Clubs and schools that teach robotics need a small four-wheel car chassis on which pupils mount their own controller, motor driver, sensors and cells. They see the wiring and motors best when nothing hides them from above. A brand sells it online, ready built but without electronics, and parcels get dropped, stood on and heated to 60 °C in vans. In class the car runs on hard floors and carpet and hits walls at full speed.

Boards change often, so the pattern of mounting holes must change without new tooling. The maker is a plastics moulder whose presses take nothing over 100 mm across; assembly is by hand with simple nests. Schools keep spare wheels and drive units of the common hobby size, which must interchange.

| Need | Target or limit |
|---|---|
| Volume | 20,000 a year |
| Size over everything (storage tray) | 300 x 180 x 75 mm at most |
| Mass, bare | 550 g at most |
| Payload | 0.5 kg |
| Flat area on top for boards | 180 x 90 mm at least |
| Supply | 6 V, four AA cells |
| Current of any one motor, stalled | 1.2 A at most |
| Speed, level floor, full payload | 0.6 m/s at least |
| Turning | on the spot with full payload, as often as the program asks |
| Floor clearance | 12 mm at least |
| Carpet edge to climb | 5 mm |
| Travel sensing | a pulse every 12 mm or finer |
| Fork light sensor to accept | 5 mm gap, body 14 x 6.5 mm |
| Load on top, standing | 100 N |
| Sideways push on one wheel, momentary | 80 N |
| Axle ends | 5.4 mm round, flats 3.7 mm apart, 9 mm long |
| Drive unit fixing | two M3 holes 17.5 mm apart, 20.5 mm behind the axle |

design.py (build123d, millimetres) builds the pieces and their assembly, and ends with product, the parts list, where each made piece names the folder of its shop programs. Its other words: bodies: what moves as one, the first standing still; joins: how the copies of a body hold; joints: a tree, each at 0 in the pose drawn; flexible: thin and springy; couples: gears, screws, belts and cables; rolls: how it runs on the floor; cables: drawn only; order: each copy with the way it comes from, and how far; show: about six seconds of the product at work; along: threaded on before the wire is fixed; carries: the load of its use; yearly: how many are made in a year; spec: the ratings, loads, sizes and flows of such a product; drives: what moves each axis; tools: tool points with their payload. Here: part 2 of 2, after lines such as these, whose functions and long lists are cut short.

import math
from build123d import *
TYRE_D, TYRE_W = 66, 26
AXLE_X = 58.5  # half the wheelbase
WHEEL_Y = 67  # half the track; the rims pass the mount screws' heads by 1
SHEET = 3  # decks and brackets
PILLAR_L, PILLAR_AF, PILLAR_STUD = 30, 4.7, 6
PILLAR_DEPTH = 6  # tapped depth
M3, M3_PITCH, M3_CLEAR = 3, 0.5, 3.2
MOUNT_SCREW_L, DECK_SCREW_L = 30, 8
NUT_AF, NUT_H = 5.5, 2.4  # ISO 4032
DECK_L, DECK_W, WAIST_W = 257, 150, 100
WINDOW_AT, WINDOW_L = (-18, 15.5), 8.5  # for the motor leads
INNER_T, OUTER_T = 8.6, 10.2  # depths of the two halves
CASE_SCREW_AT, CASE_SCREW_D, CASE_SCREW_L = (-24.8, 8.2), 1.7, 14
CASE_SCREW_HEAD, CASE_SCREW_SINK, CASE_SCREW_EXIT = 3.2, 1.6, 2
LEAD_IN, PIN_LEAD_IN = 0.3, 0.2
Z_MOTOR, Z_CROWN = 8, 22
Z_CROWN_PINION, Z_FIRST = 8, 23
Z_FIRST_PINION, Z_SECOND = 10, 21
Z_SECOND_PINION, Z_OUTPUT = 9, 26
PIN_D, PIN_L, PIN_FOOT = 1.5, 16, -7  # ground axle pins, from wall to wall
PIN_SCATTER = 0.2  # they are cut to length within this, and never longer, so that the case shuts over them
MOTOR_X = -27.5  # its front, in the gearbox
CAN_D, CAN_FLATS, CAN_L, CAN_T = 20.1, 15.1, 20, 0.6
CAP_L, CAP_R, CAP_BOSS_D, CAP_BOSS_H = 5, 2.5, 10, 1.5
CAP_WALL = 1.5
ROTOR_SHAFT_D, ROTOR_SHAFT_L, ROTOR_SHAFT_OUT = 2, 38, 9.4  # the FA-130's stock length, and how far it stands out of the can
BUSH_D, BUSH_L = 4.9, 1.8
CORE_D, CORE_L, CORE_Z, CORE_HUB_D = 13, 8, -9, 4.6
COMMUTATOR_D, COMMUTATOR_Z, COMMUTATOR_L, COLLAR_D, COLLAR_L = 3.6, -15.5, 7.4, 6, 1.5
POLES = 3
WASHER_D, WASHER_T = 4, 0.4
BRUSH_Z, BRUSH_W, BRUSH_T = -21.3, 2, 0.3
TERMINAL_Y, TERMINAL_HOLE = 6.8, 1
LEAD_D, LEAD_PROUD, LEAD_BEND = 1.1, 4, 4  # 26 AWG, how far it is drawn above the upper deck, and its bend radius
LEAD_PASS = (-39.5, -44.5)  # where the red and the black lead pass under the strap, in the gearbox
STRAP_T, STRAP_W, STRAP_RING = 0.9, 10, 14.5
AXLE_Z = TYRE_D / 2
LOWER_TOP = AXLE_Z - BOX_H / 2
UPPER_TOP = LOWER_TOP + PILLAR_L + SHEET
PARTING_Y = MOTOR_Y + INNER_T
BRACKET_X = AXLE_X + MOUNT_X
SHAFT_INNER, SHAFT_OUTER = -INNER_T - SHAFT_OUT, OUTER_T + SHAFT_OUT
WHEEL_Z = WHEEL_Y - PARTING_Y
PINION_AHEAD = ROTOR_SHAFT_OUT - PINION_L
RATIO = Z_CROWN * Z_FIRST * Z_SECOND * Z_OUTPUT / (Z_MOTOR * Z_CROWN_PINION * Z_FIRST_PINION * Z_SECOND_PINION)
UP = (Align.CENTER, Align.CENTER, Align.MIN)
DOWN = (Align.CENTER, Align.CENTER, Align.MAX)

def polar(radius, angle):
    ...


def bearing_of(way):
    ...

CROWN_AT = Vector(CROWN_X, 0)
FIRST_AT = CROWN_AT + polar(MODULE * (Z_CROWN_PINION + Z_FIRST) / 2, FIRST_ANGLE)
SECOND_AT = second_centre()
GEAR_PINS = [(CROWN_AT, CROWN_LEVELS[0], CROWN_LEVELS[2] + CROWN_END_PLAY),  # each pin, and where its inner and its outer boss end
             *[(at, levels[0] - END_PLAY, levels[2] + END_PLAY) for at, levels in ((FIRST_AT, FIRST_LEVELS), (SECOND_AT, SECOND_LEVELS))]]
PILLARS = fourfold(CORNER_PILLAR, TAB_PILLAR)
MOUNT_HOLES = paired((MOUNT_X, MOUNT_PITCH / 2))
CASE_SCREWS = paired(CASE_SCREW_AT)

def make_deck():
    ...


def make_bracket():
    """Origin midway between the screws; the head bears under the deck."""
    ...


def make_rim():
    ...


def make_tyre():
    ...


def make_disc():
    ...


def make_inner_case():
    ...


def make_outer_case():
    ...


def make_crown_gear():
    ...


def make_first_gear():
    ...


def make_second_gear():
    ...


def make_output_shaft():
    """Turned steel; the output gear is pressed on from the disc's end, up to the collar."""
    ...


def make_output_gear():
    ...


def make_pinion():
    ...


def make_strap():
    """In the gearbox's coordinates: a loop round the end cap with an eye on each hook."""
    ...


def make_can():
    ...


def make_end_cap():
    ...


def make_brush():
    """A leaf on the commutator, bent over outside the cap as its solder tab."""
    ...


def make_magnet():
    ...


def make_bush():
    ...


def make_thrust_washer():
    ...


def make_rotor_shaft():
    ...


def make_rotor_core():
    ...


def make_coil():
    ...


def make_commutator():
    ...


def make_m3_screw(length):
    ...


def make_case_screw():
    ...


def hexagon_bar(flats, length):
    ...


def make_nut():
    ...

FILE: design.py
def make_pillar():
    with BuildPart() as pillar:
        add(hexagon_bar(PILLAR_AF, PILLAR_L))
        Cylinder(M3 / 2, PILLAR_STUD, align=DOWN)
        chamfer(pillar.faces().sort_by(Axis.Z)[0].edges(), LEAD_IN)
        with Locations((0, 0, PILLAR_L)):
            Hole(M3 / 2, PILLAR_DEPTH)
    return pillar.part


def make_gear_pin():
    with BuildPart() as pin:
        Cylinder(PIN_D / 2, PIN_L, align=UP)
        chamfer(pin.edges().filter_by(GeomType.CIRCLE), 0.15)
    return pin.part


# ======== The four drives
def meshed(angle, at, teeth, other_at, other_teeth):
    """The angle at which a gear's gap faces the tooth of its neighbour."""
    line = bearing_of(other_at - at)
    return line + 180 + 180 / other_teeth - (angle - line) * teeth / other_teeth


class Drive:
    """Where the parts of one gearmotor and its wheel lie."""

    def __init__(self, number, name, sx, sy, angle, tyre_turned):
        self.number, self.name, self.sx, self.sy = number, name, sx, sy
        self.box = Plane((sx * AXLE_X, sy * PARTING_Y, AXLE_Z), x_dir=(sx, 0, 0), z_dir=(0, sy, 0)).location
        second = meshed(angle, Vector(), Z_OUTPUT, SECOND_AT, Z_SECOND_PINION)
        first = meshed(second, SECOND_AT, Z_SECOND, FIRST_AT, Z_FIRST_PINION)
        crown = meshed(first, FIRST_AT, Z_FIRST, CROWN_AT, Z_CROWN_PINION)
        self.output = self.box * Rot(0, 0, angle)
        self.second = self.box * Pos(SECOND_AT) * Rot(0, 0, second)
        self.first = self.box * Pos(FIRST_AT) * Rot(0, 0, first)
        self.crown = self.box * Pos(CROWN_AT) * Rot(0, 0, crown)
        self.motor = self.box * Pos(MOTOR_X, 0, 0) * Rot(0, 90, 0)
        self.rotor = self.motor * Rot(0, 0, 180 / Z_MOTOR - (crown - 180) * Z_CROWN / Z_MOTOR)
        self.wheel = self.output * Pos(0, 0, WHEEL_Z)
        self.tyre = self.wheel * Rot(180 * tyre_turned, 0, 0)
        self.mount = Plane((sx * BRACKET_X, sy * PARTING_Y, AXLE_Z), x_dir=(-sy, 0, 0), z_dir=(0, sy, 0)).location

    def copies(self, piece, each=1):
        return [f"{piece}-{(self.number - 1) * each + k + 1}" for k in range(each)]

    def copy(self, piece):
        return self.copies(piece)[0]


DRIVES = [Drive(1, "front left", 1, 1, -25, False), Drive(2, "front right", 1, -1, -8, False),
          Drive(3, "rear right", -1, -1, 43, True), Drive(4, "rear left", -1, 1, 80, False)]

if __name__ == "__main__":
    deck, bracket, pillar, nut = make_deck(), make_bracket(), make_pillar(), make_nut()
    mount_screw, deck_screw, case_screw = make_m3_screw(MOUNT_SCREW_L), make_m3_screw(DECK_SCREW_L), make_case_screw()
    rim, tyre, disc = make_rim(), make_tyre(), make_disc()
    inner_case, outer_case, strap, gear_pin = make_inner_case(), make_outer_case(), make_strap(), make_gear_pin()
    pinion, crown_gear, first_gear, second_gear = make_pinion(), make_crown_gear(), make_first_gear(), make_second_gear()
    output_shaft, output_gear = make_output_shaft(), make_output_gear()
    can, end_cap, magnet, brush, bush = make_can(), make_end_cap(), make_magnet(), make_brush(), make_bush()
    rotor_shaft, rotor_core, coil, commutator, washer = make_rotor_shaft(), make_rotor_core(), make_coil(), make_commutator(), make_thrust_washer()
    rear_bush = CAP_WALL - CAN_L - CAP_L
    assembly = Compound(children=[
        Location((0, 0, LOWER_TOP - SHEET), (0, 0, 180)) * deck,  # Deck-1
        Location((0, 0, UPPER_TOP - SHEET)) * deck,  # Deck-2
        *[Location((x, y, LOWER_TOP)) * pillar for x, y in PILLARS],  # Pillar
        *[Location((x, y, LOWER_TOP - SHEET - NUT_H)) * nut for x, y in PILLARS],  # Pillar nut
        *[Location((x, y, UPPER_TOP)) * deck_screw for x, y in PILLARS],  # Deck screw
        *[d.mount * Pos(0, 0, z) * bracket for d in DRIVES for z in (-INNER_T - SHEET, OUTER_T)],  # T bracket
        *[d.box * Pos(x, y, OUTER_T + SHEET) * mount_screw for d in DRIVES for x, y in MOUNT_HOLES],  # Mount screw
        *[d.box * Pos(x, y, -INNER_T - SHEET - NUT_H) * nut for d in DRIVES for x, y in MOUNT_HOLES],  # Mount nut
        *[d.box * inner_case for d in DRIVES],  # Inner case
        *[d.box * outer_case for d in DRIVES],  # Outer case
        *[d.box * Pos(x, y, OUTER_T - CASE_SCREW_SINK) * case_screw for d in DRIVES for x, y in CASE_SCREWS],  # Case screw
        *[d.box * Pos(at.X, at.Y, PIN_FOOT) * gear_pin for d in DRIVES for at, _, _ in GEAR_PINS],  # Gear pin
        *[d.box * strap for d in DRIVES],  # Motor strap
        *[d.rotor * Pos(0, 0, PINION_AHEAD) * pinion for d in DRIVES],  # Motor pinion
        *[d.crown * crown_gear for d in DRIVES],  # Crown gear
        *[d.first * first_gear for d in DRIVES],  # First gear
        *[d.second * second_gear for d in DRIVES],  # Second gear
        *[d.output * output_shaft for d in DRIVES],  # Output shaft
        *[d.output * output_gear for d in DRIVES],  # Output gear
        *[d.output * Pos(0, 0, SHAFT_INNER + LEAD_IN) * disc for d in DRIVES],  # Encoder disc
        *[d.wheel * rim for d in DRIVES],  # Rim
        *[d.tyre * tyre for d in DRIVES],  # Tyre
        *[d.motor * can for d in DRIVES],  # Motor can
        *[d.motor * end_cap for d in DRIVES],  # Motor end cap
        *[d.motor * Pos(0, 0, CORE_Z) * Rot(0, 0, a) * magnet for d in DRIVES for a in (0, 180)],  # Motor magnet
        *[d.motor * Pos(0, 0, BRUSH_Z) * Rot(a, 0, 0) * brush for d in DRIVES for a in (0, 180)],  # Motor brush
        *[d.motor * Pos(0, 0, z) * bush for d in DRIVES for z in (-CAN_T, rear_bush - BUSH_L)],  # Motor bush
        *[d.rotor * rotor_shaft for d in DRIVES],  # Rotor shaft
        *[d.rotor * Pos(0, 0, CORE_Z) * rotor_core for d in DRIVES],  # Rotor core
        *[d.rotor * Pos(0, 0, CORE_Z) * Rot(0, 0, a) * coil for d in DRIVES for a in range(0, 360, 360 // POLES)],  # Rotor coil
        *[d.rotor * Pos(0, 0, COMMUTATOR_Z) * commutator for d in DRIVES],  # Commutator
        *[d.rotor * Pos(0, 0, z) * washer for d in DRIVES for z in (-CAN_T - WASHER_T - 0.1, COMMUTATOR_Z - COMMUTATOR_L - WASHER_T)],  # Thrust washer
    ])

MOTOR_RPM, MOTOR_STALL, EFFICIENCY = 9600, 0.0026, 0.64  # N m; the efficiency is that of all four stages
MOTOR = f"brushed DC motor 130, 6 V, {MOTOR_RPM} rpm, {MOTOR_STALL} N m and 1 A at stall, knurled shaft {ROTOR_SHAFT_D} x {ROTOR_SHAFT_L}"
STALL, WHEEL_RPM = round(MOTOR_STALL * RATIO * EFFICIENCY, 3), round(MOTOR_RPM / RATIO)  # at the wheel
LASTING = STALL / 4  # what the motor gives without overheating, an estimate
PAYLOAD = 0.5
WHEEL_LOAD = 25  # N that each wheel must bear standing
YELLOW, BLACK, WHITE = "#f5c400 plastic", "black plastic", "white plastic"
STATOR_PARTS = {"Motor can": 1, "Motor end cap": 1, "Motor magnet": 2, "Motor brush": 2, "Motor bush": 2}
ROTOR_PARTS = {"Rotor shaft": 1, "Rotor core": 1, "Rotor coil": 3, "Commutator": 1, "Thrust washer": 2}
TRAIN = [("wheel", "Output gear", None), ("second gear", "Second gear", Z_OUTPUT / Z_SECOND_PINION), ("first gear", "First gear", Z_SECOND / Z_FIRST_PINION),
         ("crown gear", "Crown gear", Z_FIRST / Z_CROWN_PINION), ("rotor", "Motor pinion", Z_CROWN / Z_MOTOR)]


def motor_part(material, finish, grams):
    return {"bought": MOTOR, "material": material, "finish": finish, "grams": grams}


def parts_of(d, counts):
    return [copy for piece, each in counts.items() for copy in d.copies(piece, each)]


def numbered(piece):
    return [f"{piece}-{k + 1}" for k in range(len(PILLARS))]


def bodies_of(d):
    return {f"{d.name} wheel": [d.copy(piece) for piece in ("Output shaft", "Output gear", "Encoder disc", "Rim", "Tyre")],
            **{f"{d.name} {body}": [d.copy(piece)] for body, piece, _ in TRAIN[1:4]},
            f"{d.name} rotor": [d.copy("Motor pinion"), *parts_of(d, ROTOR_PARTS)]}


def joints_of(d):
    places = (d.output, d.second, d.first, d.crown, d.rotor)
    return [{"name": f"{d.name} {body}", "type": "hinge", "on": "chassis", "moves": f"{d.name} {body}", "at": list(place.position),
             "axis": [d.sx * d.sy, 0, 0] if body == "rotor" else [0, 1, 0]} for (body, _, _), place in zip(TRAIN, places)]


def couples_of(d):
    return [{"follows": f"{d.name} {body}", "drive": f"{d.name} {before}", "ratio": -ratio, "between": [d.copy(piece), d.copy(mate)]}
            for (before, mate, _), (body, piece, ratio) in zip(TRAIN, TRAIN[1:])]


def joins_of(d):
    return [[d.copy("Motor pinion"), d.copy("Rotor shaft"), "press"], [d.copy("Output gear"), d.copy("Output shaft"), "press"],  # on the knurls
            *[[pin, d.copy("Inner case"), "press"] for pin in d.copies("Gear pin", 3)],
            [d.copy("Encoder disc"), d.copy("Output shaft"), "press"], [d.copy("Rim"), d.copy("Output shaft"), "press"],  # on the crush ribs, and on the lands
            *[[d.copy("Motor strap"), d.copy(half), "snap"] for half in ("Inner case", "Outer case")],  # stretched and hooked on
            [d.copy("Tyre"), d.copy("Rim"), "snap"]]  # stretched over the flanges into the bead seats, where friction drives it


def put(copies, way, travel):
    return {"put": copies, "from": list(way), "travel": travel}


def gearmotor_steps(d):
    out, back, inward = (0, d.sy, 0), (-d.sx, 0, 0), (0, -d.sy, 0)
    motor = [{"put": parts_of(d, STATOR_PARTS | ROTOR_PARTS)}, put(d.copies("Motor pinion"), (d.sx, 0, 0), 10)]
    output = [{"put": d.copies("Output shaft")}, put(d.copies("Output gear"), inward, 30)]
    steps = [{"put": d.copies("Inner case")}, put(d.copies("Gear pin", 3), out, 20),
             *[put(d.copies(piece), out, 30) for piece in ("Crown gear", "First gear", "Second gear")],
             put([f"@{d.name} output"], out, 30), put(d.copies("Outer case"), out, 30),  # greased before the case is shut
             put(d.copies("Case screw", 2), out, 20), put([f"@{d.name} motor"], back, 25), put(d.copies("Motor strap"), back, 30),
             put(d.copies("Encoder disc"), inward, 10)]
    return [{"group": f"{d.name} motor", "steps": motor}, {"group": f"{d.name} output", "steps": output}, {"group": f"{d.name} gearmotor", "steps": steps}]


def mounting_steps(d):
    """The gearmotor drops between its two brackets, which stand on their heads in a nest on the bench and carry the deck."""
    return [put([f"@{d.name} gearmotor"], (0, 0, 1), 35), put(d.copies("Mount screw", 2), (0, d.sy, 0), 35),
            put(d.copies("Mount nut", 2), (0, -d.sy, 0), 8)]  # the deck holds the lower nut, so its screw is turned


def wheel_steps(d):
    return [{"group": f"{d.name} wheel", "steps": [{"put": d.copies("Rim")}, put(d.copies("Tyre"), (0, d.sy, 0), 30)]},
            put([f"@{d.name} wheel"], (0, d.sy, 0), 35)]  # with a finger behind the shaft's inner end


def leads_of(d):
    """A red and a black lead from the solder tabs, under the strap, which relieves the joints, and up through the nearer window of the upper deck."""
    leads = []
    for sz, finish, pass_x in zip((1, -1), ("red plastic", "black plastic"), LEAD_PASS):
        tab_x, flat = AXLE_X + MOTOR_X + BRUSH_Z, PARTING_Y - CAN_FLATS / 2
        under_x, under_y = d.sx * (AXLE_X + pass_x), d.sy * (flat - LEAD_D / 2)
        x, y = WINDOW_AT[0] + d.sx * LEAD_D, d.sy * (WINDOW_AT[1] + sz * 0.6 * LEAD_D)
        swing = polar(1, 2 * bearing_of(Vector(LEAD_BEND, AXLE_X + pass_x - tab_x)) - 90)  # one arc leads from the tab in under the strap
        way = [([d.sx * tab_x, d.sy * (flat - BRUSH_T), AXLE_Z + sz * TERMINAL_Y], [d.sx * swing.X, 0, sz * swing.Y]),
               ([under_x, under_y, AXLE_Z + sz * (TERMINAL_Y - LEAD_BEND)], [0, 0, -sz]),
               ([under_x, under_y, AXLE_Z - sz * STRAP_W / 2], [0, 0, -sz]),
               ([under_x, under_y - d.sy * LEAD_BEND, AXLE_Z - sz * (STRAP_W / 2 + LEAD_BEND)], [0, -d.sy, 0]),
               ([x, y, UPPER_TOP - SHEET], [0, 0, 1]), ([x, y, UPPER_TOP + LEAD_PROUD], [0, 0, 1])]
        leads.append({"d": LEAD_D, "finish": finish, "through": [["chassis", *point] for point in way]})
    return leads


product = {
    "name": "Four-wheel polycarbonate robot car chassis",
    "yearly": 20000,
    "pieces": {
        "Deck": {"folder": "deck", "material": "polycarbonate", "finish": "clear"},
        "T bracket": {"folder": "bracket", "material": "polycarbonate", "finish": BLACK},
        "Rim": {"folder": "rim", "material": "ABS", "finish": YELLOW},
        "Tyre": {"folder": "tyre", "material": "rubber NR", "finish": "black rubber"},
        "Encoder disc": {"folder": "disc", "material": "ABS", "finish": BLACK},
        "Inner case": {"folder": "inner_case", "material": "ABS", "finish": "#f2dc4a plastic"},
        "Outer case": {"folder": "outer_case", "material": "ABS", "finish": "#f2dc4a plastic"},
        "Motor strap": {"folder": "strap", "material": "TPU", "finish": "clear", "flexible": True},
        "Motor pinion": {"folder": "pinion", "material": "PA6", "finish": WHITE},
        "Crown gear": {"folder": "crown_gear", "material": "acetal (POM)", "finish": WHITE},
        "First gear": {"folder": "first_gear", "material": "PA6", "finish": WHITE},
        "Second gear": {"folder": "second_gear", "material": "acetal (POM)", "finish": WHITE},
        "Output shaft": {"folder": "output_shaft", "material": "steel", "finish": "zinc steel"},
        "Output gear": {"folder": "output_gear", "material": "acetal (POM)", "finish": WHITE},
        "Pillar": {"bought": "male-female hexagon standoff M3 x 30 + 6, 4.7 across flats, brass, locking patch on the stud", "material": "brass", "finish": "brass", "grams": 4.7,
                   "threads": [{"male": True, "d": M3, "pitch": M3_PITCH, "from": [0, 0, 0], "to": [0, 0, -PILLAR_STUD]},
                               {"male": False, "d": M3, "pitch": M3_PITCH, "from": [0, 0, PILLAR_L], "to": [0, 0, PILLAR_L - PILLAR_DEPTH]}]},
        "Pillar nut": {"bought": "ISO4032 M3", "finish": "zinc steel"},
        "Mount nut": {"bought": "ISO4032 M3", "finish": "zinc steel"},
        # Both M3 screws are bought with a nylon locking patch, since the motors shake them and liquid locker crazes polycarbonate
        "Deck screw": {"bought": f"ISO7045 M3x{DECK_SCREW_L}", "finish": "zinc steel"},
        "Mount screw": {"bought": f"ISO7045 M3x{MOUNT_SCREW_L}", "finish": "zinc steel"},
        "Case screw": {"bought": f"TAPPING {CASE_SCREW_D}x{CASE_SCREW_L}", "finish": "zinc steel"},
        "Gear pin": {"bought": f"ground steel axle pin {PIN_D} m6 x {PIN_L}, length +0/-{PIN_SCATTER}", "material": "steel", "finish": "steel", "grams": 0.22},
        "Motor can": motor_part("steel", "zinc steel", 6),
        "Motor end cap": motor_part("nylon", BLACK, 1),
        "Motor magnet": motor_part("ferrite", "dark grey paint", 1.9),
        "Motor brush": motor_part("phosphor bronze", "copper", 0.08),
        "Motor bush": motor_part("sintered bronze", "bronze", 0.2),
        "Rotor shaft": motor_part("steel", "steel", 0.9),
        "Rotor core": motor_part("electrical steel", "steel", 3.4),
        "Rotor coil": motor_part("copper", "copper", 0.55),
        "Commutator": motor_part("copper", "copper", 0.3),
        "Thrust washer": motor_part("nylon", WHITE, 0.01),
    },
    "bodies": {"chassis": ["Deck-1", "Deck-2"], **{name: copies for d in DRIVES for name, copies in bodies_of(d).items()}},
    "joins": [join for d in DRIVES for join in joins_of(d)],
    "joints": [joint for d in DRIVES for joint in joints_of(d)],
    "couples": [couple for d in DRIVES for couple in couples_of(d)],
    "drives": [{"joint": f"{d.name} wheel", "by": [d.copy("Motor can"), d.copy("Rotor core")], "rated": LASTING, "peak": STALL, "speed": 6 * WHEEL_RPM, "brake": False} for d in DRIVES],
    "rolls": {"along": [1, 0, 0], "wheels": [[f"{d.name} wheel", d.copy("Tyre")] for d in DRIVES]},
    "tools": [{"on": "Deck-2", "at": [0, 0, UPPER_TOP], "payload_kg": PAYLOAD}],
    "carries": [{"on": ["Deck-2"], "newtons": 10 * PAYLOAD}],
    # One rail: 6 V from the buyer's four AA cells, switch and H-bridge driver, which the bare chassis doesn't carry; 0.5 A idle, 4 A with all motors stalled.
    # Each motor takes one driver channel (1 A at stall) through its own red and black 26 AWG leads, which come up through the upper deck's windows.
    # A turn on the spot with the full payload takes about 0.05 N m and 0.65 A a motor, so it is for seconds only; the buyer's driver must cut off a stalled motor.
    # There is no brake, stop button, fuse or fan; the discs are read by the buyer's fork sensors, which sit in the crosses.
    "cables": [lead for d in DRIVES for lead in leads_of(d)],  # soldered on before mounting, and 180 long; their free ends are drawn cut short
    "order": [*[step for d in DRIVES for step in gearmotor_steps(d)],
              {"put": [copy for d in DRIVES for copy in d.copies("T bracket", 2)]}, put(["Deck-1"], (0, 0, 1), 35),
              *[step for d in DRIVES for step in mounting_steps(d)],
              put(numbered("Pillar"), (0, 0, 1), 10), put(numbered("Pillar nut"), (0, 0, -1), 10),
              put(["Deck-2"], (0, 0, 1), 10), put(numbered("Deck screw"), (0, 0, 1), 12),
              *[step for d in DRIVES for step in wheel_steps(d)]],
    "show": [{"move": {"roll": 250}, "seconds": 2.5}, {"move": {"roll": -100}, "seconds": 2.5}, {"move": {"roll": 0}, "seconds": 1}],
    "spec": {"size": [DECK_L, 2 * WHEEL_Y + TYRE_W, TYRE_D], "volts": 6,
             "loads": [{"on": "Deck-2", "newtons": 4 * WHEEL_LOAD, "way": [0, 0, -1], "at": [0, 0, UPPER_TOP]},
                       *[{"joint": f"{d.name} wheel", "newton_metres": STALL} for d in DRIVES]],
             "grams": 505},
}
